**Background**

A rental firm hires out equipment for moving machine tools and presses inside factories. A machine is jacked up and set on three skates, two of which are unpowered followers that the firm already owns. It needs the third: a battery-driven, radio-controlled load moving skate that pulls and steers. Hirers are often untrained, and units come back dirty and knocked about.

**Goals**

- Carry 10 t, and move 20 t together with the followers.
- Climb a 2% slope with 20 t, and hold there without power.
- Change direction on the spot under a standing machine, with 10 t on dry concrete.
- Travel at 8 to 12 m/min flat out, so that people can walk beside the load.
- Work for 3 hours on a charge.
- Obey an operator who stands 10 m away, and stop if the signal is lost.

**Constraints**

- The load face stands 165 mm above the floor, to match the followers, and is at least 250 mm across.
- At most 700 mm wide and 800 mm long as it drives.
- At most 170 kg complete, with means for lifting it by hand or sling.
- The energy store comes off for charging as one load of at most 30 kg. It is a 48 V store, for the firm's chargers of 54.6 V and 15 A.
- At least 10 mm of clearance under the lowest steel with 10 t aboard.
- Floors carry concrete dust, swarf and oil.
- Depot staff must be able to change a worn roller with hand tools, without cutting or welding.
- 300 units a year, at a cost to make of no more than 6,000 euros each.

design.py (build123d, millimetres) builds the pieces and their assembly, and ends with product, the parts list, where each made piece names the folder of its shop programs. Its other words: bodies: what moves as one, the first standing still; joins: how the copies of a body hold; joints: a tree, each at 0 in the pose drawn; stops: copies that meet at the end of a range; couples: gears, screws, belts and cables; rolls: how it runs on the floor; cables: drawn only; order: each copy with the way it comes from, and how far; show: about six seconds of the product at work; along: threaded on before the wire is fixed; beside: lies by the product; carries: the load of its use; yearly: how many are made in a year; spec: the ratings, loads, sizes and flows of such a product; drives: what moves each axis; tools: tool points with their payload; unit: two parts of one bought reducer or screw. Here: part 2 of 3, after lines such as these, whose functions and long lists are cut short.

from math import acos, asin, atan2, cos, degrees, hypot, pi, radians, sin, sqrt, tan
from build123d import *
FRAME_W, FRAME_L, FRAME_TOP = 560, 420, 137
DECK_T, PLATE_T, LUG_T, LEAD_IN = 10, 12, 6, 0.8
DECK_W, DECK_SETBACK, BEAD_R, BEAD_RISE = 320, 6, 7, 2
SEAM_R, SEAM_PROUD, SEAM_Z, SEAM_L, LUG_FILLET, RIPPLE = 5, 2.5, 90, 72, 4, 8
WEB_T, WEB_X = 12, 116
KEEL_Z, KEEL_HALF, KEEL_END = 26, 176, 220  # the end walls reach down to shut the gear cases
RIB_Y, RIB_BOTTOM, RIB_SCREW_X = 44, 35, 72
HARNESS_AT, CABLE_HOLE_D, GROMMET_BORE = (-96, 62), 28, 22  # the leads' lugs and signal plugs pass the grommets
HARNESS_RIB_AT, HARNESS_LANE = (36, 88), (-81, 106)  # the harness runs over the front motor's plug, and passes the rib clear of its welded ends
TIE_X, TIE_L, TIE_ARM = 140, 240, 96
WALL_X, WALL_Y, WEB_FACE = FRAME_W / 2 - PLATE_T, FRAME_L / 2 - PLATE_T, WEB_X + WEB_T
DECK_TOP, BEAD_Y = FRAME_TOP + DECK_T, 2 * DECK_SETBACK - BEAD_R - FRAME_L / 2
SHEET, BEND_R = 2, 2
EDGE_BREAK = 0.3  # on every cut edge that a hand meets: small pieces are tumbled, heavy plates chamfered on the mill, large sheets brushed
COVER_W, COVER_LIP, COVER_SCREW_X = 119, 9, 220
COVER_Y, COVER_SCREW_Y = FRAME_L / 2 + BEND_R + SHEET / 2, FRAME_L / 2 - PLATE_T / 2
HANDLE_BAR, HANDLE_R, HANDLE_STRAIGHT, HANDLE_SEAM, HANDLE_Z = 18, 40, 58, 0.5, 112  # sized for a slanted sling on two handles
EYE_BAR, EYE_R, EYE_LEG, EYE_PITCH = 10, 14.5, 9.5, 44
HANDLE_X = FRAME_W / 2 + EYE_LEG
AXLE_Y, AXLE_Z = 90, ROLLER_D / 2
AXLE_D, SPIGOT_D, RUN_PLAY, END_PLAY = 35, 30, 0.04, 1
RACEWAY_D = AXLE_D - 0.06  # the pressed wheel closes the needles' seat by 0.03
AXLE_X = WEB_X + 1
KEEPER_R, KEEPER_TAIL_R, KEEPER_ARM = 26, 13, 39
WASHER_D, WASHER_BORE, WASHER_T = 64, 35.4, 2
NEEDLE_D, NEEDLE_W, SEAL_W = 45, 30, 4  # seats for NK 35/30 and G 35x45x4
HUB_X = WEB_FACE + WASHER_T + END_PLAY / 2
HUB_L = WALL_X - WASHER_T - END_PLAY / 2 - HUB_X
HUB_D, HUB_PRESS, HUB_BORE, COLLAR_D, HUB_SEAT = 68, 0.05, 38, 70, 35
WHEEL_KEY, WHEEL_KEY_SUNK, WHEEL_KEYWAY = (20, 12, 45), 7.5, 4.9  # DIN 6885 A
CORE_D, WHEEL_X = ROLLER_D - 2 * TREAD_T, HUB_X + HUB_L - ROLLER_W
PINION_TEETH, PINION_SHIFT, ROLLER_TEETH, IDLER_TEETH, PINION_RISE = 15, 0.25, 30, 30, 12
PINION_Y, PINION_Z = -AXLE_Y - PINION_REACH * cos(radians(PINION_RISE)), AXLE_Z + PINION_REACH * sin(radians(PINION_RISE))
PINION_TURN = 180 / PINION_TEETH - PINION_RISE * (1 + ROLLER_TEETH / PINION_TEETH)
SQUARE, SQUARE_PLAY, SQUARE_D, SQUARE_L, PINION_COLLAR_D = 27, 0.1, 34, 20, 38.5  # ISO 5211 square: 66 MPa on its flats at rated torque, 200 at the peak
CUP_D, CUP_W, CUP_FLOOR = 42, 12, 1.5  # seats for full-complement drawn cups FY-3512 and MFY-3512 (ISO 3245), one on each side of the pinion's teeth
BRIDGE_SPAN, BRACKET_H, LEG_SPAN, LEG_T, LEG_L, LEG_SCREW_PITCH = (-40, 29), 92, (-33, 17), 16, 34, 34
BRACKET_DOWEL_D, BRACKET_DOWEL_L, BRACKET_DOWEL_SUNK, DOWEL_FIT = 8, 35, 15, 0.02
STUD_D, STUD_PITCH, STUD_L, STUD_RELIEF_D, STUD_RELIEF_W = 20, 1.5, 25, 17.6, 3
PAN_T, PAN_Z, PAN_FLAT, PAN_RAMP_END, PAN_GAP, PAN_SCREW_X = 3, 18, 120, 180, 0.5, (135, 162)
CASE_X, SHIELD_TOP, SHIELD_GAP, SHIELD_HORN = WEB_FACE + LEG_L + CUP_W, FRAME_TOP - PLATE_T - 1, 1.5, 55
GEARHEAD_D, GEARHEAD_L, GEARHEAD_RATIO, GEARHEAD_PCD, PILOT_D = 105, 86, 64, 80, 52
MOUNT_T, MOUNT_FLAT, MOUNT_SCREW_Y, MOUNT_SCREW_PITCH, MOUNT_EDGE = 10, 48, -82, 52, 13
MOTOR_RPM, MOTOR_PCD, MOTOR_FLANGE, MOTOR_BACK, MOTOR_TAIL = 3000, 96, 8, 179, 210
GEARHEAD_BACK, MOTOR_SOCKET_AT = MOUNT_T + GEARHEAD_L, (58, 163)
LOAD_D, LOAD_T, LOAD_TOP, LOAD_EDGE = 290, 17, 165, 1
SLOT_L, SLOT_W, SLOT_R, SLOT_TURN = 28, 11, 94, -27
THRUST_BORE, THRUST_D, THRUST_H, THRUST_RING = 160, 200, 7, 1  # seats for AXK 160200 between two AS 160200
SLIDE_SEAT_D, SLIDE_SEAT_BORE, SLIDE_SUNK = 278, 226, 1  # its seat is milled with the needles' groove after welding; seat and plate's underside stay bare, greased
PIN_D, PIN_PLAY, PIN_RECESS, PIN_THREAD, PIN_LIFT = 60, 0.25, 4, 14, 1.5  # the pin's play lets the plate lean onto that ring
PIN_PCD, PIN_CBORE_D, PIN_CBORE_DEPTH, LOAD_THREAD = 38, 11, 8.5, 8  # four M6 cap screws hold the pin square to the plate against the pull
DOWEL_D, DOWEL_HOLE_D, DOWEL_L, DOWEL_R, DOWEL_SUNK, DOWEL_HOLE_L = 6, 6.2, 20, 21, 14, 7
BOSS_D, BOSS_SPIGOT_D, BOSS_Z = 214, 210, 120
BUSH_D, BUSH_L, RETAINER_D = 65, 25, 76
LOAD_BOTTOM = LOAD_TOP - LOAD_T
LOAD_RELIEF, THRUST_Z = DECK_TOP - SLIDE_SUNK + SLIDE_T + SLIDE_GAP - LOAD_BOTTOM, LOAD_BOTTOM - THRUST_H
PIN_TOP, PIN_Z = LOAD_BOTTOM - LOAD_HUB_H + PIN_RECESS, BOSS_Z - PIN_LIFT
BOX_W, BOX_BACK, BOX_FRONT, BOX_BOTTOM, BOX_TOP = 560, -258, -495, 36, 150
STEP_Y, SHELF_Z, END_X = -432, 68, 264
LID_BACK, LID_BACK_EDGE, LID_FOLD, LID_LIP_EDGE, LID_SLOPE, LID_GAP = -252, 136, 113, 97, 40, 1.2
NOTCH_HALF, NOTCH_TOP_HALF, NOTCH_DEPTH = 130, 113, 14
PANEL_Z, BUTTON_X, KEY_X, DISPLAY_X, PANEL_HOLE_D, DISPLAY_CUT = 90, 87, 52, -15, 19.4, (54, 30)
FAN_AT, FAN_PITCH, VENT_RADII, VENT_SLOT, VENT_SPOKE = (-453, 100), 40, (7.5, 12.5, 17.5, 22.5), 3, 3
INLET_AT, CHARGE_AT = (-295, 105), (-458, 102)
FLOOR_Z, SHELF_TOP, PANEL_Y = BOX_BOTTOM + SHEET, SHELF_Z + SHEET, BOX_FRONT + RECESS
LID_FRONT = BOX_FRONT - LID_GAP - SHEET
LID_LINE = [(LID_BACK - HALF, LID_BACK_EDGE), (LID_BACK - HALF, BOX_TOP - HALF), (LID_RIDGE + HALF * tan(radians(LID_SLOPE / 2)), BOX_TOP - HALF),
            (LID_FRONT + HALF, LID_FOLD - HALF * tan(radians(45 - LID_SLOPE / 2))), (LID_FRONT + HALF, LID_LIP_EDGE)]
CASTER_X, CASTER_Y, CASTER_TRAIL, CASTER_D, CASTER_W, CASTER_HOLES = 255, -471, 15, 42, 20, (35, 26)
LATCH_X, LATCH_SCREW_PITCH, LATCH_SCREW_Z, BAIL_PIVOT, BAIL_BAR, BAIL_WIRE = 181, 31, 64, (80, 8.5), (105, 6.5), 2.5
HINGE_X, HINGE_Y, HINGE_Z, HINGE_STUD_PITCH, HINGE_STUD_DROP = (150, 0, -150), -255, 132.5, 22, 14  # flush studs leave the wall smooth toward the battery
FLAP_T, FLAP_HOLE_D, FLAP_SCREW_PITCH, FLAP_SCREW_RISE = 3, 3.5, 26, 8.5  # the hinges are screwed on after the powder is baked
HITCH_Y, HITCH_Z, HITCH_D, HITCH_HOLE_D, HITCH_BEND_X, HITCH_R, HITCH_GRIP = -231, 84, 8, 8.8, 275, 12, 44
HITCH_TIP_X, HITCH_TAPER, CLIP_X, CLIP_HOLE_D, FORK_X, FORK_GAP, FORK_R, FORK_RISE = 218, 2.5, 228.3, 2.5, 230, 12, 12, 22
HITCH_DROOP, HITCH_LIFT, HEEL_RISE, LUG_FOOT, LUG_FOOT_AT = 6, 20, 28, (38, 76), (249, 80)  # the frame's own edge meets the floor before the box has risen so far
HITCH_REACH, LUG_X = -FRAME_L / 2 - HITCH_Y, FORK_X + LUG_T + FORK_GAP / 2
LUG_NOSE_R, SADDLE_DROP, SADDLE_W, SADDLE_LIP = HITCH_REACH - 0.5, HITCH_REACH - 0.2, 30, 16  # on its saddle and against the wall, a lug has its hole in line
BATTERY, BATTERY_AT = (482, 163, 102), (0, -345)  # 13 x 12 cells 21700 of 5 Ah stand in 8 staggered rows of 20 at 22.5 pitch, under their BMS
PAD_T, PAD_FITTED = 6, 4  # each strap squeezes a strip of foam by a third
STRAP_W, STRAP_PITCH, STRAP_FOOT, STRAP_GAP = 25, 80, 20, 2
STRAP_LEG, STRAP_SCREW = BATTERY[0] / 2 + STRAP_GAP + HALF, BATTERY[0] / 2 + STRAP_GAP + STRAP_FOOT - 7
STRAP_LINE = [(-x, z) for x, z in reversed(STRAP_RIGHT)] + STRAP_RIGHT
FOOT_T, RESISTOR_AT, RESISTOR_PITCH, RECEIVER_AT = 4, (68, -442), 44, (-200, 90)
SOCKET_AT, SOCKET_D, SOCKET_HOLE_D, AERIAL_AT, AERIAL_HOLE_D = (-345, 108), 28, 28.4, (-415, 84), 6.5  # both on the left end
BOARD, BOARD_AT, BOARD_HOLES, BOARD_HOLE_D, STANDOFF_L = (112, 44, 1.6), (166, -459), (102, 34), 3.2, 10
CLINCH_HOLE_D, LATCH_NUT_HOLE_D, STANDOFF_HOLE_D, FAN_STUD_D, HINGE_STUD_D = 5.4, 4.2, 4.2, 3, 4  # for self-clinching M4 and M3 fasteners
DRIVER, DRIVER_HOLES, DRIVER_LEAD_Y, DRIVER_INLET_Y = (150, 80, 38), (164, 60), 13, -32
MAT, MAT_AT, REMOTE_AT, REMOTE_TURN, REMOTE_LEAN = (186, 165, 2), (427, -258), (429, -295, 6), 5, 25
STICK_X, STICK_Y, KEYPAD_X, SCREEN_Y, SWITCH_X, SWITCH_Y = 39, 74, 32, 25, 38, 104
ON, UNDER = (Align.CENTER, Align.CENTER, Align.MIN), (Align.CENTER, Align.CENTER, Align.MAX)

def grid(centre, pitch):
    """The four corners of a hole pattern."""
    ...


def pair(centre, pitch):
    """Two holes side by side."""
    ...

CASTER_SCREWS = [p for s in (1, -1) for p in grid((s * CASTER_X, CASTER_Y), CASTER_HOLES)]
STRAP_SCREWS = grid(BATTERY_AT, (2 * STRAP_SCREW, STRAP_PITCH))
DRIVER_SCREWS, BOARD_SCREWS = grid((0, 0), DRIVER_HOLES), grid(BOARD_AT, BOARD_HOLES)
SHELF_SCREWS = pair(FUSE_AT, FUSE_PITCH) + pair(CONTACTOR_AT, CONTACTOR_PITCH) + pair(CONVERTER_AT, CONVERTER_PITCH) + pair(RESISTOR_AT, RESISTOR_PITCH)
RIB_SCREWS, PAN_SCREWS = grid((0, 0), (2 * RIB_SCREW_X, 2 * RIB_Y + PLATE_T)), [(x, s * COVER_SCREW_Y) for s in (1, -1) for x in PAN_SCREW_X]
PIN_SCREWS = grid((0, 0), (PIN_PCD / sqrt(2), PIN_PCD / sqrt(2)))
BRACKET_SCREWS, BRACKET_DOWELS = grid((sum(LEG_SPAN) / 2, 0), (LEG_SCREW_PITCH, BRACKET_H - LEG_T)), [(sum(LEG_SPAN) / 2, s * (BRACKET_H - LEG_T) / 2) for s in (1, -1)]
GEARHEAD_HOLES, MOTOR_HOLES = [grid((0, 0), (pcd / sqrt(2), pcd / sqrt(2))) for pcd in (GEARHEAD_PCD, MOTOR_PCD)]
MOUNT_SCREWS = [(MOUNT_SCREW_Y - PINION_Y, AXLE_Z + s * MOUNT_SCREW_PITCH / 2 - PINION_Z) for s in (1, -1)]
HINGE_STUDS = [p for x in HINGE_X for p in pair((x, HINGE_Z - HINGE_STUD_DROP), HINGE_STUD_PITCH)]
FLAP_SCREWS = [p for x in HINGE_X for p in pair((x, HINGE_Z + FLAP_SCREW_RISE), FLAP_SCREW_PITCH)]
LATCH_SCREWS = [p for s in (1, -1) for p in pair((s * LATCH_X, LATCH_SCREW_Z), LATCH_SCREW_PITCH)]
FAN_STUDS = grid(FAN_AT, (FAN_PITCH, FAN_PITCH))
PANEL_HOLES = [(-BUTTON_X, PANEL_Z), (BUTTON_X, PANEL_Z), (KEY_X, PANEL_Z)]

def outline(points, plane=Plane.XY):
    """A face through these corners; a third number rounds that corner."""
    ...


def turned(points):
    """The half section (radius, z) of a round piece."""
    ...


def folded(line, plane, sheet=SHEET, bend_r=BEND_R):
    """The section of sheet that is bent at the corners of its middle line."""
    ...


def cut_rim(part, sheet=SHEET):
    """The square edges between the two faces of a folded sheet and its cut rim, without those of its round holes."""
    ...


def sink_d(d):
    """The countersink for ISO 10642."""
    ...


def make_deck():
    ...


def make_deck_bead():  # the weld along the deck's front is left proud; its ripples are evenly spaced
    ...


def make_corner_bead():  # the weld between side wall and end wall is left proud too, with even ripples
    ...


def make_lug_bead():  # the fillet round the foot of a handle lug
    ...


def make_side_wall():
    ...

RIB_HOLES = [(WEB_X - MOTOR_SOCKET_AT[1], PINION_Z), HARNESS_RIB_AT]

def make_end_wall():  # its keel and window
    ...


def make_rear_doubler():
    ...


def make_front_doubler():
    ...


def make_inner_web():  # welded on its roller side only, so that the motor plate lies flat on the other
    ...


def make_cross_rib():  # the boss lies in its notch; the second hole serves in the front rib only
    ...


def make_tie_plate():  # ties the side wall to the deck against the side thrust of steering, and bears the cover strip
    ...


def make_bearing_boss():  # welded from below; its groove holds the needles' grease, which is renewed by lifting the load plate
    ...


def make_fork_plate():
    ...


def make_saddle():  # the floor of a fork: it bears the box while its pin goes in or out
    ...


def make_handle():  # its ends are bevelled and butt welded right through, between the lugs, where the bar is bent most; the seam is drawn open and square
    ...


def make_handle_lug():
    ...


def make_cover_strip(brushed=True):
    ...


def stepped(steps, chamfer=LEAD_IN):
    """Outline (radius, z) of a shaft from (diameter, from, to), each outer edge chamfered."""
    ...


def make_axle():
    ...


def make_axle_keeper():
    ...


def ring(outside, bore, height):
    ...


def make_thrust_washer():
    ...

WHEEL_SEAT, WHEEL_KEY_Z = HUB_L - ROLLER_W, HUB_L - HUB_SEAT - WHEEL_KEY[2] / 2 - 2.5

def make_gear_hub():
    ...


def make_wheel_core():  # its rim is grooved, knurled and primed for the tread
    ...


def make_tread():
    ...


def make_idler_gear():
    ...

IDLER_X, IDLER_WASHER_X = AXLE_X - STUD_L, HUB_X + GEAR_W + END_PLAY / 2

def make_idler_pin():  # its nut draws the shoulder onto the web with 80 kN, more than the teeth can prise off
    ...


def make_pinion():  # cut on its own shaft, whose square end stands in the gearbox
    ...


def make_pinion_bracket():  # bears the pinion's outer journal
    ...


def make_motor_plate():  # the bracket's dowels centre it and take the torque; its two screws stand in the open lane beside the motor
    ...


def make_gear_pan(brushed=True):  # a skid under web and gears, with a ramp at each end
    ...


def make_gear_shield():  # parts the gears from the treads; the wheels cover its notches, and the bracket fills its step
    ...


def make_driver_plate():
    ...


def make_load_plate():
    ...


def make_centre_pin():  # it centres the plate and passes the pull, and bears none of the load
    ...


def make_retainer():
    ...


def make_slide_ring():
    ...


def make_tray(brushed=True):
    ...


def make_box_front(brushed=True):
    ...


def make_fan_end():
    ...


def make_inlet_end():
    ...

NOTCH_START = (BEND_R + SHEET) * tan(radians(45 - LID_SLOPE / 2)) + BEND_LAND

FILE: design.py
def make_lid(brushed=True):
    with BuildPart() as lid:
        extrude(folded(LID_LINE, Plane.YZ), BOX_W / 2, both=True)
        slope = Plane((0, LID_FRONT, LID_FOLD), (1, 0, 0), (0, -sin(radians(LID_SLOPE)), cos(radians(LID_SLOPE))))
        notch = [(NOTCH_TOP_HALF, NOTCH_DEPTH), (NOTCH_HALF, NOTCH_START), (NOTCH_HALF, -2 * NOTCH_DEPTH)]
        extrude(outline(notch + [(-x, y) for x, y in reversed(notch)], slope), LID_FOLD - LID_LIP_EDGE, both=True, mode=Mode.SUBTRACT)
        with BuildSketch(Plane.XZ.offset(-LID_BACK)):  # for the hinges
            with Locations(*FLAP_SCREWS):
                Circle(FLAP_HOLE_D / 2)
        extrude(amount=SHEET, mode=Mode.SUBTRACT)
        if brushed:
            chamfer(cut_rim(lid.part), EDGE_BREAK)
    return lid.part


def make_lug_foot():  # leads the lug's moment into the end wall
    with BuildPart() as foot:
        with BuildSketch():
            RectangleRounded(*LUG_FOOT, 3)
        extrude(amount=LUG_T)
    return foot.part


def make_box_lug():  # its lower edge meets the saddle as the box droops, and its heel the wall as the box rises
    foot, swung = BOX_BACK + LUG_T - HITCH_Y, lambda x, y, angle: Vector(x, y).rotate(Axis.Z, angle)
    low, high = swung(0, -LUG_NOSE_R, -HITCH_DROOP), swung(LUG_NOSE_R, 0, HITCH_LIFT)
    edge = swung(-SADDLE_LIP, -SADDLE_DROP, -HITCH_DROOP) - low
    with BuildPart() as lug:
        with BuildSketch():
            with BuildLine():
                ThreePointArc(low, (LUG_NOSE_R, 0), high)
                Polyline(high, swung(HITCH_REACH, HEEL_RISE, HITCH_LIFT), (foot, HEEL_RISE), low + edge * ((foot - low.X) / edge.X), low)
            make_face()
            Circle(HITCH_HOLE_D / 2, mode=Mode.SUBTRACT)
        extrude(amount=LUG_T)
    return lug.part


def make_hitch_pin():
    with BuildPart() as pin:
        with BuildLine():
            FilletPolyline((HITCH_TIP_X, 0), (HITCH_BEND_X, 0), (HITCH_BEND_X, -HITCH_GRIP), radius=HITCH_R)
        with BuildSketch(Plane.YZ.offset(HITCH_TIP_X)):
            Circle(HITCH_D / 2)
        sweep()
        chamfer([f.edges()[0] for f in pin.faces().filter_by(GeomType.PLANE)], HITCH_TAPER)
        with Locations((CLIP_X, 0)):
            Hole(CLIP_HOLE_D / 2)
    return pin.part


def make_battery_strap():
    with BuildPart() as strap:
        extrude(folded(STRAP_LINE, Plane.XZ), STRAP_W / 2, both=True)
        with Locations(*pair((0, 0), 2 * STRAP_SCREW)):
            Hole(5 / 2)
    return strap.part


def make_battery_pad():
    with BuildPart() as pad:
        with BuildSketch():
            RectangleRounded(BATTERY[0], STRAP_W, 4)
        extrude(amount=PAD_T)
    return pad.part


def make_control_board():
    with BuildPart() as board:
        with BuildSketch():
            RectangleRounded(BOARD[0], BOARD[1], 2)
            with GridLocations(*BOARD_HOLES, 2, 2):
                Circle(BOARD_HOLE_D / 2, mode=Mode.SUBTRACT)
        extrude(amount=BOARD[2])
    return board.part


def make_mat():
    with BuildPart() as mat:
        with BuildSketch():
            RectangleRounded(MAT[0], MAT[1], 8)
        extrude(amount=MAT[2])
    return mat.part


# ---------------------------------------------------------------- bought: fasteners and bearings

def shank(d, length):
    return [(0, -length), (0.38 * d, -length), (d / 2, 0.12 * d - length)]


def socket_screw(section, key, top, depth):
    with BuildPart() as screw:
        revolve(turned(section))
        with BuildSketch(Plane.XY.offset(top)):
            RegularPolygon(key / 2, 6, major_radius=False)
        extrude(amount=-depth, mode=Mode.SUBTRACT)
    return screw.part


def button_screw(d, length, key):
    head, high = 0.95 * d, 0.55 * d
    return socket_screw([*shank(d, length), (d / 2, 0), (head, 0), (head, 0.15 * high), (0.72 * head, high, 0.9 * d), (0, high)], key, high, 0.7 * high)


def cap_screw(d, length, head, key):
    return socket_screw([*shank(d, length), (d / 2, 0), (head / 2, 0), (head / 2, 0.9 * d), (head / 2 - 0.1 * d, d), (0, d)], key, d, 0.55 * d)


def sunk_screw(d, length, key):
    return socket_screw([*shank(d, length), (d / 2, (d - sink_d(d)) / 2), (sink_d(d) / 2, 0), (0, 0)], key, 0, 0.43 * d)


def hex_bolt(d, length, across, head):
    with BuildPart() as bolt:
        with BuildSketch():
            RegularPolygon(across / 2, 6, major_radius=False)
        extrude(amount=head)
        revolve(turned([(0, 0), (0.6 * across, 0), (0.6 * across, 0.83 * head), (0.49 * across, head), (0, head)]), mode=Mode.INTERSECT)
        revolve(turned([*shank(d, length), (d / 2, 0), (0, 0)]))
    return bolt.part


def hex_nut(d, across, height):
    with BuildPart() as nut:
        with BuildSketch():
            RegularPolygon(across / 2, 6, major_radius=False)
            Circle(d / 2, mode=Mode.SUBTRACT)
        extrude(amount=height)
    return nut.part


def round_part(section):
    with BuildPart() as part:
        revolve(turned(section))
    return part.part


def sleeve(outside, bore, height, edge=0.4):
    return round_part([(bore / 2, 0), *stepped([(outside, 0, height)], edge), (bore / 2, height)])


def make_wheel_key():
    with BuildPart() as key:
        with BuildSketch(Plane.YZ):
            SlotOverall(WHEEL_KEY[2], WHEEL_KEY[0], rotation=90)
        extrude(amount=WHEEL_KEY[1])
    return key.part


def dowel_pin(d, length):
    return round_part([(0, 0), *stepped([(d, 0, length)], 0.1 * d), (0, length)])


def make_closed_cup():
    return round_part([(AXLE_D / 2, 0), *stepped([(CUP_D, 0, CUP_W)], 0.4), (0, CUP_W), (0, CUP_W - CUP_FLOOR), (AXLE_D / 2, CUP_W - CUP_FLOOR)])


def lock_nut(d, across, height, collar):
    with BuildPart() as nut:
        add(hex_nut(d, across, height))
        revolve(turned([(d / 2, height), (0.47 * across, height), (0.4 * across, collar), (d / 2, collar)]))
    return nut.part


def clinch_stud(d, length):
    return round_part([(0, 0), (d / 2, 0), (d / 2, length - 0.12 * d), (0.38 * d, length), (0, length)])


def clinch_nut(d, hole, body, height):
    return round_part([(d / 2, -0.9), (hole / 2, -0.9), (hole / 2, 0), (body / 2, 0), (body / 2, height), (d / 2, height)])


def thrust_washer(z):
    return round_part([(THRUST_BORE / 2 + 0.2, z), (THRUST_D / 2, z), (THRUST_D / 2, z + THRUST_RING), (THRUST_BORE / 2 + 0.2, z + THRUST_RING), (THRUST_BORE / 2, z + THRUST_RING / 2)])


def make_thrust_seat():  # the lower washer, and the cage with its needles as one ring
    with BuildPart() as seat:
        add(thrust_washer(0))
        with Locations((0, 0, THRUST_RING)):
            Cylinder(THRUST_D / 2 - 1, THRUST_H - 2 * THRUST_RING, align=ON)
            Cylinder(THRUST_BORE / 2 + 1, THRUST_H - 2 * THRUST_RING, align=ON, mode=Mode.SUBTRACT)
    return seat.part


def make_thrust_ring():
    return thrust_washer(THRUST_H - THRUST_RING)


def grommet_for(plate):
    r, bore = CABLE_HOLE_D / 2, GROMMET_BORE / 2
    return round_part([(bore, plate + 2), (r + 3, plate + 2), (r + 3, plate), (r, plate), (r, 0), (r + 1, 0), (r - 0.5, -2), (bore, -2)])


def make_spring_clip():  # its eye stands above fork and lug, with room for a finger on each side
    with BuildPart() as clip:
        with BuildLine(Plane.YZ):
            FilletPolyline((0, -14), (0, 42), (-18, 42), (-18, 24), (-3, 18), (-3, 6.5), (-5.6, 0), (-3, -6.5), (-6, -12), radius=2)
        with BuildSketch(Plane.XY.offset(-14)):
            Circle(1)
        sweep()
    return clip.part


# ---------------------------------------------------------------- bought: gearmotor, the web's face on z = 0

MOTOR_PILOT_D, MOTOR_FLAT, STATOR_D, STATOR_L, ROTOR_D, ROTOR_L, BRAKE_L, CAP_SEAT = 80, 6.5, 84, 56, 52, 48, 22, 4
MOTOR_ROOM, GEARHEAD_THREADS = (-GEARHEAD_BACK - MOTOR_FLANGE - 2, 10 - MOTOR_BACK), (18, 10)
BRAKE_HOLES, CAP_HOLES = [(30 * cos(radians(a)), 30 * sin(radians(a))) for a in (90, 210, 330)], pair((0, 0), 80)


def make_gearhead():
    front, back, pilot = -MOUNT_T, -GEARHEAD_BACK, (PILOT_D - RUN_PLAY) / 2
    with BuildPart() as case:
        revolve(turned([(22.03, -0.5), (pilot - 0.8, -0.5), (pilot, -1.3), (pilot, front), *reversed(stepped([(GEARHEAD_D, back, front)])), (MOTOR_PILOT_D / 2, back), (MOTOR_PILOT_D / 2, back + 3),
                        (11.03, back + 3), (11.03, back + 7), (13.5, back + 7), (13.5, back + 11.1), (11.03, back + 11.1), (11.03, back + 12.5), (33, back + 12.5), (33, front - 2), (22.03, front - 2)]))
        with Locations(*[(u, v, front) for u, v in GEARHEAD_HOLES]):
            Cylinder(10 / 2, GEARHEAD_THREADS[0] + 2, align=UNDER, mode=Mode.SUBTRACT)
        with Locations(*[(u, v, back) for u, v in MOTOR_HOLES]):
            Cylinder(5 / 2, GEARHEAD_THREADS[1] + 2, align=ON, mode=Mode.SUBTRACT)
    return case.part


def flat_bore(z, length):
    """The motor's 15 shaft with its flat."""
    with BuildPart() as bore:
        with BuildSketch(Plane.XY.offset(z)):
            Circle(7.51)
            split(bisect_by=Plane.YZ.offset(MOTOR_FLAT + 0.01), keep=Keep.BOTTOM)
        extrude(amount=length)
    return bore.part


def make_gearhead_input():
    z = 3.5 - GEARHEAD_BACK
    with BuildPart() as pinion:
        revolve(turned([(0, z), (11, z), (11, z + 3.55), (13, z + 3.55), (13, z + 7.55), (11, z + 7.55), (11, z + 18), (0, z + 18)]))
        add(flat_bore(z, 16), mode=Mode.SUBTRACT)
    return pinion.part


def make_gearhead_shaft():  # the planet carriers with the hollow output
    with BuildPart() as shaft:
        revolve(turned([(0, 22 - GEARHEAD_BACK), (32, 22 - GEARHEAD_BACK), (32, -MOUNT_T - 2.05), (22, -MOUNT_T - 2.05), (22, -0.5), (0, -0.5)]))
        with BuildSketch():
            RectangleRounded(SQUARE, SQUARE, 2)
        extrude(amount=-SQUARE_L - END_PLAY / 2, mode=Mode.SUBTRACT)
        with Locations((0, 0, -0.5)):
            Cone(SQUARE / 2 - 1, SQUARE / 2 + 1, 2, align=UNDER, mode=Mode.SUBTRACT)
    return shaft.part


def make_motor_housing():
    front, bore, (reach, depth) = -GEARHEAD_BACK - MOTOR_FLANGE, 15.05 / 2, MOTOR_SOCKET_AT
    with BuildPart() as housing:
        with BuildSketch(Plane.XY.offset(-GEARHEAD_BACK)):
            Circle(GEARHEAD_D / 2)
            with Locations(*MOTOR_HOLES):
                Circle(5.5 / 2, mode=Mode.SUBTRACT)
        extrude(amount=-MOTOR_FLANGE)
        with BuildSketch(Plane.XY.offset(front)):
            Circle(50)
            with PolarLocations(50, 24):
                Rectangle(5, 6, mode=Mode.SUBTRACT)
            with Locations(*MOTOR_HOLES):
                Circle(4.6, mode=Mode.SUBTRACT)
        extrude(amount=-MOTOR_BACK - front)
        with Locations((0, 0, -GEARHEAD_BACK)):
            Cylinder((MOTOR_PILOT_D - RUN_PLAY) / 2, 2.5, align=ON)
        with Locations(Plane.YZ.location * Pos(0, -depth, reach)):  # terminal box, with the keyed socket for the motor's cable
            Box(30, 30, 14, align=UNDER)
            Cylinder(10, 8, align=ON)
            Cylinder(8, 8, align=ON, mode=Mode.SUBTRACT)
            with Locations((0, 7.5)):
                Box(2, 3, 8, align=ON)
        revolve(turned([(0, 0), (bore, 0), (bore, MOTOR_ROOM[0]), *[(STATOR_D / 2, z) for z in MOTOR_ROOM], (bore, MOTOR_ROOM[1]), (bore, -MOTOR_BACK), (0, -MOTOR_BACK)]), mode=Mode.SUBTRACT)
        with Locations((0, 0, -MOTOR_BACK)):
            with Locations(*BRAKE_HOLES, *CAP_HOLES):
                Cylinder(2, 9.5, align=ON, mode=Mode.SUBTRACT)
            with Locations((0, -38.5)):
                Cylinder(3, 11, align=ON, mode=Mode.SUBTRACT)
    return housing.part


def make_brake_cap():
    with BuildPart() as cap:
        revolve(turned([(44, -MOTOR_BACK), (47, -MOTOR_BACK), (47, -MOTOR_TAIL, 2), (0, -MOTOR_TAIL), (0, 3 - MOTOR_TAIL), (44, 3 - MOTOR_TAIL)]))
        with Locations(*[(u, v, -MOTOR_TAIL) for u, v in CAP_HOLES]):
            Cylinder(4.6, MOTOR_TAIL - MOTOR_BACK, align=ON)
            Hole(2.2)
            Cylinder(3.7, CAP_SEAT, align=ON, mode=Mode.SUBTRACT)
    return cap.part


def make_motor_stator():
    with BuildPart() as stator:
        with BuildSketch(Plane.XY.offset((sum(MOTOR_ROOM) + STATOR_L) / 2)):
            Circle(STATOR_D / 2)
            Circle(ROTOR_D / 2 + 0.5, mode=Mode.SUBTRACT)
            with PolarLocations(ROTOR_D / 2 + 1.5, 12):
                Rectangle(6, 2, mode=Mode.SUBTRACT)
        extrude(amount=-STATOR_L)
    return stator.part


def make_motor_rotor():
    nose, tail, (front, back), middle = 19 - GEARHEAD_BACK, -MOTOR_BACK - 16, MOTOR_ROOM, sum(MOTOR_ROOM) / 2
    steps = [(7.5, nose, front - 0.05), (10, front - 0.05, middle + ROTOR_L / 2), (ROTOR_D / 2, middle + ROTOR_L / 2, middle - ROTOR_L / 2), (10, middle - ROTOR_L / 2, back + 0.05), (7.5, back + 0.05, tail)]
    with BuildPart() as rotor:
        revolve(turned([(0, nose), *[(r, z) for r, *ends in steps for z in ends], (0, tail)]))
        with Locations((MOTOR_FLAT, 0, nose - 8), (MOTOR_FLAT, 0, tail + 8)):
            Box(4, 15, 16, align=(Align.MIN, Align.CENTER, Align.CENTER), mode=Mode.SUBTRACT)
    return rotor.part


def make_motor_brake():
    top = -MOTOR_BACK
    with BuildPart() as brake:
        revolve(turned([(12, top), (35, top), (35, top - BRAKE_L), (9, top - BRAKE_L), (9, top - 8.1), (26, top - 8.1), (26, top - 2.9), (12, top - 2.9)]))
        with Locations(*[(u, v, top) for u, v in BRAKE_HOLES]):
            Hole(2.2)
    return brake.part


def make_brake_disc():
    with BuildPart() as disc:
        with Locations((0, 0, -MOTOR_BACK - 8)):
            Cylinder(25, 5, align=ON)
        add(flat_bore(-MOTOR_BACK - 8, 5), mode=Mode.SUBTRACT)
    return disc.part


# ---------------------------------------------------------------- bought: casters, latches, hinges

def make_caster_plate():
    with BuildPart() as plate:
        with BuildSketch(Plane.XY.offset(SHELF_Z)):
            RectangleRounded(CASTER_HOLES[0] + 10, CASTER_HOLES[1] + 10, 4)
            with GridLocations(*CASTER_HOLES, 2, 2):
                Circle(2.5, mode=Mode.SUBTRACT)
        extrude(amount=-2)
        revolve(turned([(0, SHELF_Z - 2), (14, SHELF_Z - 2), (14, SHELF_Z - 7), (4, SHELF_Z - 7), (4, SHELF_Z - 13), (7, SHELF_Z - 13), (7, SHELF_Z - 15), (0, SHELF_Z - 15)]))
    return plate.part


def make_caster_fork():
    crown, axle = SHELF_Z - 7.05, CASTER_D / 2
    with BuildPart() as fork:
        revolve(turned([(4.05, crown), (16, crown, 2), (16, crown - 5.9), (4.05, crown - 5.9)]))
        for x in (CASTER_W / 2 + 1, -CASTER_W / 2 - 3):
            leg = [(9, crown - 3), (-10, crown - 3), (-CASTER_TRAIL - 7, axle + 8, 10), (-CASTER_TRAIL - 7, axle - 7, 6), (-CASTER_TRAIL + 5, axle - 7, 6), (9, crown - 12, 6)]
            extrude(outline(leg, Plane.YZ.offset(x)), 2, dir=(1, 0, 0))
        with Locations(Plane.YZ.location * Pos(-CASTER_TRAIL, axle)):
            Hole(3)
    return fork.part


def make_caster_axle():
    with BuildPart() as axle:
        Cylinder(3, CASTER_W + 16)
        for z in (CASTER_W / 2 + 3, -CASTER_W / 2 - 7):
            with BuildSketch(Plane.XY.offset(z)):
                RegularPolygon(5, 6, major_radius=False)
            extrude(amount=4)
    return axle.part


def make_caster_hub():
    w = CASTER_W / 2
    side = [(3.05, w + 0.9), (6, w + 0.9), (6, w - 3), (13, w - 3), (14, w), (16, w)]
    return round_part(side + [(r, -z) for r, z in reversed(side)])


def make_caster_tyre():
    return round_part([(16, -CASTER_W / 2), (CASTER_D / 2, -CASTER_W / 2, 4), (CASTER_D / 2, CASTER_W / 2, 4), (16, CASTER_W / 2)])


def make_latch_body():  # the lever, which lifts the bail out of its keeper, is drawn as one with the base
    with BuildPart() as latch:
        with BuildSketch():
            with Locations((0, 74)):
                RectangleRounded(40, 28, 5)
            with Locations(*pair((0, LATCH_SCREW_Z), LATCH_SCREW_PITCH)):
                Circle(1.7, mode=Mode.SUBTRACT)
        extrude(amount=1.5)
        extrude(outline([(90, 1.5), (90, 12, 5), (62, 12, 8), (56, 7), (56, 1.5)], Plane.YZ), 12, both=True)
        with BuildSketch(Plane.XY.offset(5)):
            with Locations((0, 47)):
                RectangleRounded(28, 22, 3)
        extrude(amount=2)
        with Locations(Plane.YZ.location * Pos(*BAIL_PIVOT)):
            Hole(BAIL_WIRE / 2 + 0.05)
    return latch.part


def make_latch_bail():
    reach = Vector(0, BAIL_BAR[0] - BAIL_PIVOT[0], BAIL_BAR[1] - BAIL_PIVOT[1])
    plane = Plane((0, *BAIL_PIVOT), (1, 0, 0), Vector(1, 0, 0).cross(reach))
    with BuildPart() as bail:
        with BuildLine(plane):
            FilletPolyline((2, 0), (15, 0), (15, reach.length), (-15, reach.length), (-15, 0), (-2, 0), radius=2.5)
        with BuildSketch(Plane((2, *BAIL_PIVOT), z_dir=(1, 0, 0))):
            Circle(BAIL_WIRE / 2)
        sweep()
    return bail.part


def make_latch_keeper():  # its hook is drawn as a ledge
    lip, seat = BOX_FRONT - LID_FRONT, BAIL_BAR[0] - BAIL_WIRE / 2
    with BuildPart() as keeper:
        extrude(outline([(98, lip), (110, lip), (110, lip + 1.5), (seat, lip + 1.5), (seat, 10), (seat - 2, 10), (98, 6)], Plane.YZ), 10, both=True)
    return keeper.part


def make_hinge_leaf():
    wall = BOX_BACK - HINGE_Y
    with BuildPart() as leaf:
        with BuildSketch(Plane.XZ.offset(-wall)):
            Polygon((-20, 0), (-20, -22), (20, -22), (20, 0), (7, 0), (7, -3.2), (-7, -3.2), (-7, 0), align=None)
            with Locations(*pair((0, -HINGE_STUD_DROP), HINGE_STUD_PITCH)):
                Circle(2.25, mode=Mode.SUBTRACT)
        extrude(amount=-1.5)
        revolve(outline([(-20, 0), (20, 0), (20, 2.8), (7, 2.8), (7, 1.5), (-7, 1.5), (-7, 2.8), (-20, 2.8)]), Axis.X)
    return leaf.part


def make_hinge_flap():
    with BuildPart() as flap:
        with BuildSketch(Plane.XZ.offset(HINGE_Y - LID_BACK + SHEET)):
            Polygon((-6.9, 2), (6.9, 2), (6.9, 3.5), (20, 3.5), (20, 13), (-20, 13), (-20, 3.5), (-6.9, 3.5), align=None)
            with Locations(*pair((0, FLAP_SCREW_RISE), FLAP_SCREW_PITCH)):
                Circle(3 / 2, mode=Mode.SUBTRACT)
        extrude(amount=FLAP_T)
        revolve(outline([(-6.9, 1.52), (6.9, 1.52), (6.9, 2.8), (-6.9, 2.8)]), Axis.X)
    return flap.part


# ---------------------------------------------------------------- bought: electrics; panel parts have the panel's face on z = 0

def panel_body(d, depth, front):
    return [(0, -depth), (d / 2 - 1, -depth), (d / 2 - 1, -12), (d / 2, -12), (d / 2, 0), *front]


def make_push_button():
    return round_part(panel_body(19, 30, [(11, 0), (11, 5, 1), (8, 5), (8, 3), (0, 3)]))


def make_button_cap():
    return round_part([(0, 3), (8, 3), (8, 8, 1.5), (0, 8)])


def make_key_switch():
    with BuildPart() as switch:
        revolve(turned(panel_body(19, 30, [(11.5, 0), (11.5, 1.5), (9.5, 4), (7.5, 4), (7.5, 3), (6.5, 3), (6.5, 4), (0, 4)])))
        with Locations((0, 0, 4)):
            Box(2, 9, 8, mode=Mode.SUBTRACT)
    return switch.part


def make_charge_display():
    w, h = DISPLAY_CUT[0] - 0.6, DISPLAY_CUT[1] - 0.6
    with BuildPart() as display:
        with BuildSketch():
            RectangleRounded(w + 5, h + 5, 3)
        extrude(amount=3)
        chamfer(display.edges().group_by(Axis.Z)[-1], 1)
        with Locations((0, 0, 3)):
            Box(33, 21, 1, align=UNDER, mode=Mode.SUBTRACT)
            with Locations((22.5, 0)):
                Cylinder(2.5, 1, align=ON)
        Box(w, h, 16, align=UNDER)
        for s in (1, -1):
            extrude(outline([(s * w / 2, -SHEET), (s * (w / 2 + 1), -SHEET), (s * w / 2, -8)], Plane.XZ), 5, both=True)
    return display.part


def slab(w, h, t, r=0.5):
    with BuildPart() as part:
        with BuildSketch():
            RectangleRounded(w, h, r)
        extrude(amount=t)
    return part.part


def make_charge_socket():
    return round_part(panel_body(19, 26, [(12, 0), (12, 2), (10.5, 2), (10.5, 9, 2), (0, 9)]))


def make_box_socket():
    with BuildPart() as socket:
        revolve(turned(panel_body(SOCKET_D, 20, [(17, 0), (17, 3), (13, 3), (13, 12), (11, 12), (11, 4), (0, 4)])))
        with Locations((0, 10.5, 4)):  # key
            Box(2, 3, 8, align=ON)
    return socket.part


PLUG_OUT, PLUG_NECK, PLUG_DROOP, LEAD_PITCH, MOTOR_PLUG_L = 22, 36, 45, 6.8, 24


def make_box_plug():
    with BuildPart() as plug:
        revolve(turned([(13, 4), (17, 4), (17, 32, 3), (0, 32), (0, 12), (13, 12)]))
        with BuildSketch(Plane.YZ.offset(8)):
            with Locations((0, PLUG_OUT)):
                SlotOverall(25, 12)
        extrude(amount=PLUG_NECK - 8)
    return plug.part


def make_motor_plug():
    return round_part([(10, 0), (13, 0), (13, 14, 2), (8, 18), (8, MOTOR_PLUG_L), (0, MOTOR_PLUG_L), (0, 8), (10, 8)])


def make_aerial():
    return round_part([(0, -10), (3, -10), (3, 0), (6, 0), (6, 4), (4.5, 8), (4, 30, 3), (0, 30)])


FAN_T = 15


def make_fan():
    with BuildPart() as fan:
        with BuildSketch():
            RectangleRounded(50, 50, 5)
            Circle(24, mode=Mode.SUBTRACT)
            with GridLocations(FAN_PITCH, FAN_PITCH, 2, 2):
                Circle(1.75, mode=Mode.SUBTRACT)
        extrude(amount=FAN_T)
        Cylinder(11, FAN_T - 2, align=ON)
        for turn in (0, 90):
            Box(49, 2.5, 2, rotation=(0, 0, turn), align=ON)
        with PolarLocations(16, 7):
            with Locations((0, 0, 8)):
                Box(14, 11, 0.8, rotation=(40, 0, 0))
    return fan.part


def make_battery():
    with BuildPart() as pack:
        Box(*BATTERY, align=ON)
        fillet(pack.edges().filter_by(Axis.Z), 4)
        with Locations((-205, -BATTERY[1] / 2, 42)):  # shrouded plus and minus terminals
            Box(12, 12, 14)
        with Locations((-BATTERY[0] / 2, 67, 18)):
            Box(36, 12, 14)
        with Locations((-225, -BATTERY[1] / 2, 60), (-45, -BATTERY[1] / 2, 63)):  # sockets for the charger and the converter's return
            Box(10, 8, 10)
    return pack.part


def footed(size, holes, foot):
    """A module on a foot plate with screw holes."""
    with BuildPart() as module:
        Box(*foot, FOOT_T, align=ON)
        Box(*size, align=ON)
        with Locations(*holes):
            Hole(2.25)
    return module.part


def make_motor_driver():
    with BuildPart() as driver:
        add(footed(DRIVER, DRIVER_SCREWS, (DRIVER_HOLES[0] + 12, DRIVER[1])))
        with Locations((58, -DRIVER_LEAD_Y, DRIVER[2]), (-58, DRIVER_LEAD_Y, DRIVER[2])):  # a terminal block for each motor
            Box(16, 40, 16, align=ON)
        with Locations((HARNESS_RIB_AT[0], DRIVER_INLET_Y, DRIVER[2])):  # supply terminals and signal socket
            Box(16, 12, 26, align=(Align.CENTER, Align.MIN, Align.MIN))
    return driver.part

# ---------------------------------------------------------------- bought: transmitter, its face on z = 0

def make_transmitter():
    right = [(52, 2, 12), (63, 14, 14), (63, 60, 60), (58, 108, 8), (24, 118), (17, 129, 5)]
    floor = Plane((0, -(REMOTE_AT[2] - MAT[2]) / cos(radians(REMOTE_LEAN)), 0), z_dir=(0, cos(radians(REMOTE_LEAN)), sin(radians(REMOTE_LEAN))))
    with BuildPart() as case:
        extrude(outline([(p[0], p[1], p[2] / 2) if len(p) == 3 else p for p in right] + [(-p[0], p[1], p[2] / 2) if len(p) == 3 else (-p[0], p[1]) for p in reversed(right)]), 30, dir=(0, 0, -1))
        fillet(case.edges().group_by(Axis.Z)[-1] + case.edges().group_by(Axis.Z)[0], 2.2)
        for s in (1, -1):
            extrude(outline([(s * 41, 0), (s * 41, 43), (s * 47, 44), (s * 66, 53), (s * 66, 0)]), 3, dir=(0, 0, -1), mode=Mode.SUBTRACT)
            for y in (12, 20, 28, 36):  # grooves of the grips
                with Locations((s * 53, y, -3)):
                    Box(24, 1.6, 2, rotation=(0, 0, s * 18), mode=Mode.SUBTRACT)
            with Locations((s * 46, -1, -6)):
                Box(11, 12, 8)
            with Locations((s * 22, 20, -44)):  # fold-out stand
                Box(4, 50, 4, rotation=(52, 0, 0))
        with Locations((0, 44, 0)):
            Box(94, 1.2, 2, mode=Mode.SUBTRACT)
        for s in (1, -1):  # seams of the middle panel
            with Locations((s * 12.5, 57, 0)):
                Box(0.8, 26, 1.6, mode=Mode.SUBTRACT)
        with Locations((0, 62, 0)):  # eye for the neck strap
            Box(4, 8, 12)
        with Locations(*pair((0, STICK_Y), 2 * STICK_X)):
            Cylinder(19, 12, mode=Mode.SUBTRACT)
        split(bisect_by=floor, keep=Keep.TOP)
    return case.part


def make_gimbal():
    with BuildPart() as gimbal:
        revolve(turned([(0, -6), (19, -6), (19, 1), (17, 1), (14, -4), (0, -4)]))
        with Locations((0, 0, -4)):
            Box(26, 14, 5, align=ON)
        chamfer(gimbal.edges().filter_by(Axis.X).group_by(Axis.Z)[-1], 3)
    return gimbal.part


def make_stick():
    return round_part([(0, 1), (1.5, 1), (1.5, 7), (3.2, 8), (3.2, 17, 1), (0, 17)])


def make_keypad():
    with BuildPart() as pad:
        add(slab(11, 30, 0.8, 3))
        with GridLocations(1, 9.5, 1, 3):
            Cylinder(3.8, 2.5, align=ON)
    return pad.part


def make_switch_plate():
    with BuildPart() as plate:
        extrude(outline([(-15, -3, 2), (10, -6, 2), (15, 6, 2), (-12, 4, 2)]), 0.8, both=True)
        with Locations((-4, 0)):
            Cylinder(1.5, 9, align=ON)
        split(bisect_by=Plane.XY, keep=Keep.TOP)
    return plate.part


def make_toggle():
    return round_part([(0, 0), (3, 0), (3, 3), (1, 3), (1.6, 15, 1), (0, 15)])


# ---------------------------------------------------------------- assembly

RIGHT = Plane.YZ.location
LEFT = Rot(0, 0, 180) * RIGHT
SIDES, HALF_TURNS = (RIGHT, LEFT), (Rot(0, 0, 0), Rot(0, 0, 180))
AXLES = [side * Pos(y, AXLE_Z) * Rot(0, 0, turn) for side in SIDES for y, turn in ((-AXLE_Y, 180), (AXLE_Y, 0))]  # 1 and 3 mesh with the pinions
IDLERS = [side * Pos(0, AXLE_Z) for side in SIDES]
MOTORS = [side * Pos(PINION_Y, PINION_Z, WEB_X) for side in SIDES]  # the right one lies at the front, the left one at the rear
SHAFTS = [place * Rot(0, 0, PINION_TURN) for place in MOTORS]
HANDLES = [(s * HANDLE_X, s * y, HANDLE_Z) for s in (1, -1) for y in (AXLE_Y, -AXLE_Y)]
EYES = [y + u * EYE_PITCH / 2 for y in (AXLE_Y, -AXLE_Y) for u in (1, -1)]
CASTERS = [Pos(s * CASTER_X, CASTER_Y) for s in (1, -1)]
CASTER_AXLES = [place * Pos(0, -CASTER_TRAIL, CASTER_D / 2) * Rot(0, 90, 0) for place in CASTERS]
FLIP, SWIVEL = Rot(180, 0, 0), Rot(0, 0, SLOT_TURN)
REMOTE = Pos(*REMOTE_AT) * Rot(0, 0, REMOTE_TURN) * Rot(90 - REMOTE_LEAN, 0, 0)


def facing_front(x, y, z):
    return Pos(x, y, z) * Rot(90, 0, 0)


def facing_back(x, y, z):
    return Pos(x, y, z) * Rot(0, 0, 180) * Rot(90, 0, 0)


if __name__ == "__main__":
    side_wall, web, rib, fork, handle, eye, cover = make_side_wall(), make_inner_web(), make_cross_rib(), make_fork_plate(), make_handle(), make_handle_lug(), make_cover_strip()
    end_wall, saddle, corner_bead, lug_bead = make_end_wall(), make_saddle(), make_corner_bead(), make_lug_bead()
    axle, keeper, washer, hub, core, tread = make_axle(), make_axle_keeper(), make_thrust_washer(), make_gear_hub(), make_wheel_core(), make_tread()
    idler, idler_pin, pinion, bracket, motor_plate = make_idler_gear(), make_idler_pin(), make_pinion(), make_pinion_bracket(), make_motor_plate()
    pan, shield, idler_washer, idler_nut = make_gear_pan(), make_gear_shield(), ring(37, 21, 3), hex_nut(STUD_D, 30, 18)
    box_lug, hitch_pin, strap, grommet, clip = make_box_lug(), make_hitch_pin(), make_battery_strap(), grommet_for(PLATE_T), make_spring_clip()
    needle, seal, open_cup, closed_cup = sleeve(NEEDLE_D, AXLE_D, NEEDLE_W), sleeve(NEEDLE_D, RACEWAY_D, SEAL_W), sleeve(CUP_D, AXLE_D, CUP_W), make_closed_cup()
    wheel_key, bracket_dowel = make_wheel_key(), dowel_pin(BRACKET_DOWEL_D, BRACKET_DOWEL_L)
    gearhead, shaft, housing, stator, rotor = make_gearhead(), make_gearhead_shaft(), make_motor_housing(), make_motor_stator(), make_motor_rotor()
    gearhead_input, brake, brake_disc, brake_cap = make_gearhead_input(), make_motor_brake(), make_brake_disc(), make_brake_cap()
    brake_screw, tail_screw, motor_screw, mount_screw = cap_screw(4, 30, 7, 3), cap_screw(4, 35, 7, 3), cap_screw(5, 16, 8.5, 4), cap_screw(10, 20, 16, 8)
    caster_plate, caster_fork, caster_axle, caster_hub, caster_tyre = make_caster_plate(), make_caster_fork(), make_caster_axle(), make_caster_hub(), make_caster_tyre()
    latch, bail, latch_keeper, leaf, flap = make_latch_body(), make_latch_bail(), make_latch_keeper(), make_hinge_leaf(), make_hinge_flap()
    button, cap, plug, trim = make_push_button(), make_button_cap(), make_motor_plug(), slab(3, 9, 2, 1)
    gimbal, stick, keypad, switch_plate, toggle, knob = make_gimbal(), make_stick(), make_keypad(), make_switch_plate(), make_toggle(), round_part([(0, 0), (4.5, 0), (4, 6, 1), (0, 6)])
    m10_short, m10_sunk, m8_sunk, m6 = hex_bolt(10, 16, 16, 6.4), sunk_screw(10, 25, 6), sunk_screw(8, 25, 5), button_screw(6, 12, 4)
    m5, m4, m4_short, m3 = button_screw(5, 12, 3), button_screw(4, 8, 2.5), button_screw(4, 6, 2.5), button_screw(3, 6, 2)
    clinch, latch_nut, m3_short = clinch_nut(4, CLINCH_HOLE_D, 7.9, 2), clinch_nut(3, LATCH_NUT_HOLE_D, 6.3, 1.5), button_screw(3, 5, 2)
    tie, lug_foot, pad, pin_screw = make_tie_plate(), make_lug_foot(), make_battery_pad(), cap_screw(6, 30, 10, 5)
    standoff, stud, fan_nut = ring(STANDOFF_HOLE_D, 3, STANDOFF_L), clinch_stud(FAN_STUD_D, 22), lock_nut(FAN_STUD_D, 5.5, 2.4, 4)
    panel_nut, hinge_stud, hinge_nut = hex_nut(19, 22, 3), clinch_stud(HINGE_STUD_D, 10), lock_nut(HINGE_STUD_D, 7, 3.2, 5)
    assembly = Compound(children=[
        Pos(0, 0, FRAME_TOP) * make_deck(),  # Deck-1
        Pos(0, BEAD_Y, FRAME_TOP + BEAD_RISE) * make_deck_bead(),  # Deck bead-1
        *[side * Pos(0, 0, WALL_X) * side_wall for side in SIDES],  # Side wall
        *[turn * facing_front(0, -WALL_Y, 0) * end_wall for turn in HALF_TURNS],  # End wall
        facing_front(0, -FRAME_L / 2, 0) * make_front_doubler(),  # Front doubler-1
        facing_back(0, FRAME_L / 2, 0) * make_rear_doubler(),  # Rear doubler-1
        *[side * Pos(s * WALL_Y, SEAM_Z, FRAME_W / 2 + SEAM_PROUD - SEAM_R) * Rot(0, 0, 90) * corner_bead for side in SIDES for s in (1, -1)],  # Corner bead
        *[side * Pos(0, 0, WEB_X) * web for side in SIDES],  # Inner web
        *[turn * facing_front(0, -RIB_Y, 0) * rib for turn in HALF_TURNS],  # Cross rib
        *[turn * Pos(TIE_X, 0, FRAME_TOP - PLATE_T) * tie for turn in HALF_TURNS],  # Tie plate
        Pos(0, 0, BOSS_Z) * make_bearing_boss(),  # Bearing boss-1
        *[Pos(s * LUG_X, HITCH_Y, HITCH_Z - SADDLE_DROP - LUG_T) * saddle for s in (1, -1)],  # Saddle
        *[RIGHT * Pos(HITCH_Y, HITCH_Z, s * (x + LUG_T / 2) - LUG_T / 2) * fork for s in (1, -1) for x in (FORK_X, FORK_X + LUG_T + FORK_GAP)],  # Fork plate
        *[side * Pos(y, HANDLE_Z, HANDLE_X) * handle for side in SIDES for y in (AXLE_Y, -AXLE_Y)],  # Handle
        *[turn * facing_front(HANDLE_X, y, HANDLE_Z) * eye for turn in HALF_TURNS for y in EYES],  # Handle lug
        *[side * Pos(y, HANDLE_Z + v * EYE_R, FRAME_W / 2) * lug_bead for side in SIDES for y in EYES for v in (1, -1)],  # Lug bead
        *[turn * cover for turn in HALF_TURNS],  # Cover strip
        *[Pos(x, y, FRAME_TOP + SHEET) * m5 for x, y in grid((0, 0), (2 * COVER_SCREW_X, 2 * COVER_SCREW_Y))],  # Cover screw
        *[turn * facing_front(x, -RIB_Y, z) * grommet for turn, holes in zip(HALF_TURNS, (RIB_HOLES, RIB_HOLES[:1])) for x, z in holes],  # Grommet
        facing_front(HARNESS_AT[0], -FRAME_L / 2, HARNESS_AT[1]) * grommet_for(LUG_T),  # Wall grommet-1
        *[place * Pos(0, 0, AXLE_X) * axle for place in AXLES],  # Axle
        *[place * Pos(0, 0, FRAME_W / 2) * keeper for place in AXLES],  # Axle keeper
        *[place * Pos(KEEPER_ARM, 0, FRAME_W / 2 + LUG_T) * m10_short for place in AXLES],  # Keeper bolt, thread lock
        *[place * Pos(0, 0, x) * washer for place in AXLES for x in (WEB_FACE, WALL_X - WASHER_T)],  # Thrust washer
        *[place * Pos(0, 0, x) * washer for place in IDLERS for x in (WEB_FACE, IDLER_WASHER_X)],  # Thrust washer
        *[place * Pos(0, 0, HUB_X) * hub for place in AXLES],  # Gear hub
        *[place * Pos(HUB_D / 2 - WHEEL_KEY_SUNK, 0, HUB_X + WHEEL_KEY_Z) * wheel_key for place in AXLES],  # Wheel key
        *[place * Pos(0, 0, WHEEL_X) * core for place in AXLES],  # Wheel core
        *[place * Pos(0, 0, WHEEL_X) * tread for place in AXLES],  # Tread
        *[place * Pos(0, 0, HUB_X + z) * needle for place in AXLES for z in (HUB_SEAT - NEEDLE_W, HUB_L - HUB_SEAT)],  # Needle bearing
        *[place * Pos(0, 0, HUB_X + z) * seal for place in AXLES for z in (HUB_SEAT - NEEDLE_W - SEAL_W, HUB_L - HUB_SEAT + NEEDLE_W)],  # Lip seal
        *[place * Pos(0, 0, HUB_X) * Rot(0, 0, 180 / IDLER_TEETH) * idler for place in IDLERS],  # Idler gear
        *[place * Pos(0, 0, HUB_X) * needle for place in IDLERS],  # Idler bearing
        *[place * Pos(0, 0, IDLER_X) * idler_pin for place in IDLERS],  # Idler pin
        *[place * Pos(0, 0, WEB_X) * FLIP * idler_washer for place in IDLERS],  # Idler washer
        *[place * Pos(0, 0, WEB_X - 3) * FLIP * idler_nut for place in IDLERS],  # Idler nut, thread lock
        *[place * Pos(0, 0, -SQUARE_L) * pinion for place in SHAFTS],  # Pinion
        *[place * open_cup for place in MOTORS],  # Inner pinion bearing
        *[place * Pos(0, 0, WEB_T + LEG_L) * closed_cup for place in MOTORS],  # Outer pinion bearing
        *[place * Pos(0, 0, WEB_T) * bracket for place in MOTORS],  # Pinion bracket
        *[place * Pos(u, v, WEB_T + BRACKET_DOWEL_SUNK - BRACKET_DOWEL_L) * bracket_dowel for place in MOTORS for u, v in BRACKET_DOWELS],  # Bracket dowel
        *[place * Pos(u, v) * FLIP * m8_sunk for place in MOTORS for u, v in BRACKET_SCREWS],  # Bracket screw, thread lock
        *[turn * pan for turn in HALF_TURNS],  # Gear pan
        *[side * Pos(0, 0, CASE_X - SHEET) * shield for side in SIDES],  # Gear shield
        *[turn * Pos(x, y, KEEL_Z - PAN_T) * FLIP * m6 for turn in HALF_TURNS for x, y in PAN_SCREWS],  # Pan screw, thread lock
        *[place * Pos(0, 0, -MOUNT_T) * motor_plate for place in MOTORS],  # Motor plate
        *[place * Pos(u, v) * m10_sunk for place in MOTORS for u, v in GEARHEAD_HOLES],  # Gearhead screw, thread lock
        *[place * Pos(u, v, -MOUNT_T) * FLIP * mount_screw for place in MOTORS for u, v in MOUNT_SCREWS],  # Mount screw, thread lock
        *[place * gearhead for place in MOTORS],  # Gearhead
        *[place * shaft for place in SHAFTS],  # Gearhead shaft
        *[place * housing for place in MOTORS],  # Motor housing
        *[place * stator for place in MOTORS],  # Motor stator
        *[place * rotor for place in MOTORS],  # Motor rotor
        *[place * brake for place in MOTORS],  # Motor brake
        *[place * brake_disc for place in MOTORS],  # Brake disc
        *[place * Pos(u, v, -MOTOR_BACK - BRAKE_L) * FLIP * brake_screw for place in MOTORS for u, v in BRAKE_HOLES],  # Brake screw
        *[place * brake_cap for place in MOTORS],  # Brake cap
        *[place * Pos(u, v, CAP_SEAT - MOTOR_TAIL) * FLIP * tail_screw for place in MOTORS for u, v in CAP_HOLES],  # Cap screw
        *[place * gearhead_input for place in MOTORS],  # Gearhead input
        *[place * Pos(u, v, -GEARHEAD_BACK - MOTOR_FLANGE) * FLIP * motor_screw for place in MOTORS for u, v in MOTOR_HOLES],  # Motor screw
        *[place * Pos(MOTOR_SOCKET_AT[0], 0, -MOTOR_SOCKET_AT[1]) * RIGHT * plug for place in MOTORS],  # Motor plug
        Pos(0, 0, BOSS_Z) * sleeve(BUSH_D + 0.06, PIN_D, BUSH_L),  # Swivel bush-1
        Pos(0, 0, THRUST_Z) * make_thrust_seat(),  # Thrust bearing seat-1
        Pos(0, 0, THRUST_Z) * make_thrust_ring(),  # Thrust bearing ring-1
        Pos(0, 0, DECK_TOP - SLIDE_SUNK) * make_slide_ring(),  # Slide ring-1
        SWIVEL * Pos(0, 0, PIN_Z) * make_centre_pin(),  # Centre pin-1
        SWIVEL * Pos(DOWEL_R, 0, PIN_TOP - DOWEL_SUNK) * dowel_pin(DOWEL_D, DOWEL_L),  # Dowel-1
        SWIVEL * Pos(0, 0, LOAD_BOTTOM) * make_load_plate(),  # Load plate-1
        Pos(0, 0, LOAD_TOP) * sunk_screw(6, 25, 4),  # Centre screw, thread lock-1
        *[SWIVEL * Pos(x, y, PIN_Z + PIN_CBORE_DEPTH) * FLIP * pin_screw for x, y in PIN_SCREWS],  # Pin screw, thread lock
        Pos(0, 0, PIN_Z - LUG_T) * make_retainer(),  # Retainer-1
        Pos(0, 0, PIN_Z - LUG_T) * FLIP * hex_bolt(6, 16, 10, 4),  # Clamp bolt, thread lock-1
        Pos(0, 0, RIB_BOTTOM - SHEET) * make_driver_plate(),  # Driver plate-1
        Pos(0, 0, RIB_BOTTOM) * make_motor_driver(),  # Motor driver-1
        *[Pos(x, y, RIB_BOTTOM - SHEET) * FLIP * m6 for x, y in RIB_SCREWS],  # Pan screw, thread lock
        Pos(0, 0, 0) * make_tray(),  # Tray-1
        Pos(0, 0, 0) * make_box_front(),  # Box front-1
        RIGHT * Pos(0, 0, END_X) * make_fan_end(),  # Fan end-1
        RIGHT * Pos(0, 0, -END_X - SHEET) * make_inlet_end(),  # Inlet end-1
        *[facing_back(s * LUG_FOOT_AT[0], BOX_BACK, LUG_FOOT_AT[1]) * lug_foot for s in (1, -1)],  # Lug foot
        *[RIGHT * Pos(HITCH_Y, HITCH_Z, s * LUG_X - LUG_T / 2) * box_lug for s in (1, -1)],  # Box lug
        *[Pos(0, HITCH_Y, HITCH_Z) * Rot(0, turn, 0) * hitch_pin for turn in (0, 180)],  # Hitch pin
        *[Pos(s * CLIP_X, HITCH_Y + 0.2, HITCH_Z) * clip for s in (1, -1)],  # Spring clip
        Pos(0, 0, 0) * make_lid(),  # Lid-1
        *[Pos(x, HINGE_Y, HINGE_Z) * leaf for x in HINGE_X],  # Hinge leaf
        *[Pos(x, HINGE_Y, HINGE_Z) * flap for x in HINGE_X],  # Hinge flap
        *[facing_back(x, LID_BACK, z) * m3_short for x, z in FLAP_SCREWS],  # Flap screw
        *[facing_back(x, BOX_BACK - SHEET, z) * hinge_stud for x, z in HINGE_STUDS],  # Hinge stud
        *[facing_back(x, BOX_BACK + 1.5, z) * hinge_nut for x, z in HINGE_STUDS],  # Hinge nut
        *[facing_front(s * LATCH_X, BOX_FRONT, 0) * latch for s in (1, -1)],  # Latch body
        *[facing_front(s * LATCH_X, BOX_FRONT, 0) * bail for s in (1, -1)],  # Latch bail
        *[facing_front(s * LATCH_X, BOX_FRONT, 0) * latch_keeper for s in (1, -1)],  # Latch keeper
        *[facing_front(x, BOX_FRONT - 1.5, z) * m3 for x, z in LATCH_SCREWS],  # Latch screw
        *[facing_back(x, BOX_FRONT + SHEET, z) * latch_nut for x, z in LATCH_SCREWS],  # Latch nut
        *[place * caster_plate for place in CASTERS],  # Caster plate
        *[place * caster_fork for place in CASTERS],  # Caster fork
        *[place * caster_axle for place in CASTER_AXLES],  # Caster axle
        *[place * caster_hub for place in CASTER_AXLES],  # Caster hub
        *[place * caster_tyre for place in CASTER_AXLES],  # Caster tyre
        *[Pos(x, y, SHELF_Z - 2) * FLIP * m4_short for x, y in CASTER_SCREWS],  # Caster screw, thread lock
        *[Pos(x, y, SHELF_TOP) * clinch for x, y in CASTER_SCREWS],  # Clinch nut
        *[Pos(x, y, BOX_BOTTOM) * FLIP * clinch for x, y in STRAP_SCREWS],  # Clinch nut
        *[Pos(x, y, SHELF_Z) * FLIP * clinch for x, y in SHELF_SCREWS],  # Clinch nut
        *[Pos(x, y, RIB_BOTTOM - SHEET) * FLIP * clinch for x, y in DRIVER_SCREWS],  # Clinch nut
        facing_front(-BUTTON_X, PANEL_Y, PANEL_Z) * button,  # Stop button-1
        facing_front(-BUTTON_X, PANEL_Y, PANEL_Z) * cap,  # Stop button cap-1
        facing_front(BUTTON_X, PANEL_Y, PANEL_Z) * button,  # Start button-1
        facing_front(BUTTON_X, PANEL_Y, PANEL_Z) * cap,  # Start button cap-1
        facing_front(KEY_X, PANEL_Y, PANEL_Z) * make_key_switch(),  # Key switch-1
        *[facing_back(x, PANEL_Y + SHEET, z) * panel_nut for x, z in PANEL_HOLES],  # Panel nut
        facing_front(DISPLAY_X, PANEL_Y, PANEL_Z) * make_charge_display(),  # Charge display-1
        facing_front(DISPLAY_X, PANEL_Y - 2, PANEL_Z) * slab(33, 21, 0.8),  # Display window-1
        Pos(-END_X - SHEET, *CHARGE_AT) * LEFT * make_charge_socket(),  # Charge socket-1
        Pos(-END_X, *CHARGE_AT) * RIGHT * panel_nut,  # Panel nut-4
        Pos(-END_X - SHEET, *SOCKET_AT) * LEFT * make_box_socket(),  # Box socket-1
        Pos(-END_X, *SOCKET_AT) * RIGHT * hex_nut(SOCKET_D, 32, 3),  # Socket nut-1
        Pos(-END_X - SHEET, *SOCKET_AT) * LEFT * Rot(0, 0, 180 + PLUG_DROOP) * make_box_plug(),  # Box plug-1
        Pos(-END_X - SHEET, *AERIAL_AT) * LEFT * make_aerial(),  # Aerial-1
        Pos(-END_X, *AERIAL_AT) * RIGHT * hex_nut(6, 10, 3.2),  # Aerial nut-1
        Pos(END_X, *FAN_AT) * LEFT * make_fan(),  # Fan-1
        *[Pos(END_X + SHEET, *at) * LEFT * stud for at in FAN_STUDS],  # Fan stud
        *[Pos(END_X - FAN_T, *at) * LEFT * fan_nut for at in FAN_STUDS],  # Fan nut
        *[Pos(BATTERY_AT[0], BATTERY_AT[1] + v * STRAP_PITCH / 2, FLOOR_Z) * pad for v in (1, -1)],  # Battery pad
        Pos(*BATTERY_AT, FLOOR_Z + PAD_FITTED) * make_battery(),  # Battery-1
        *[Pos(BATTERY_AT[0], BATTERY_AT[1] + v * STRAP_PITCH / 2, FLOOR_Z) * strap for v in (1, -1)],  # Battery strap
        *[Pos(x, y, FLOOR_Z + SHEET) * m4_short for x, y in STRAP_SCREWS],  # Strap screw, thread lock
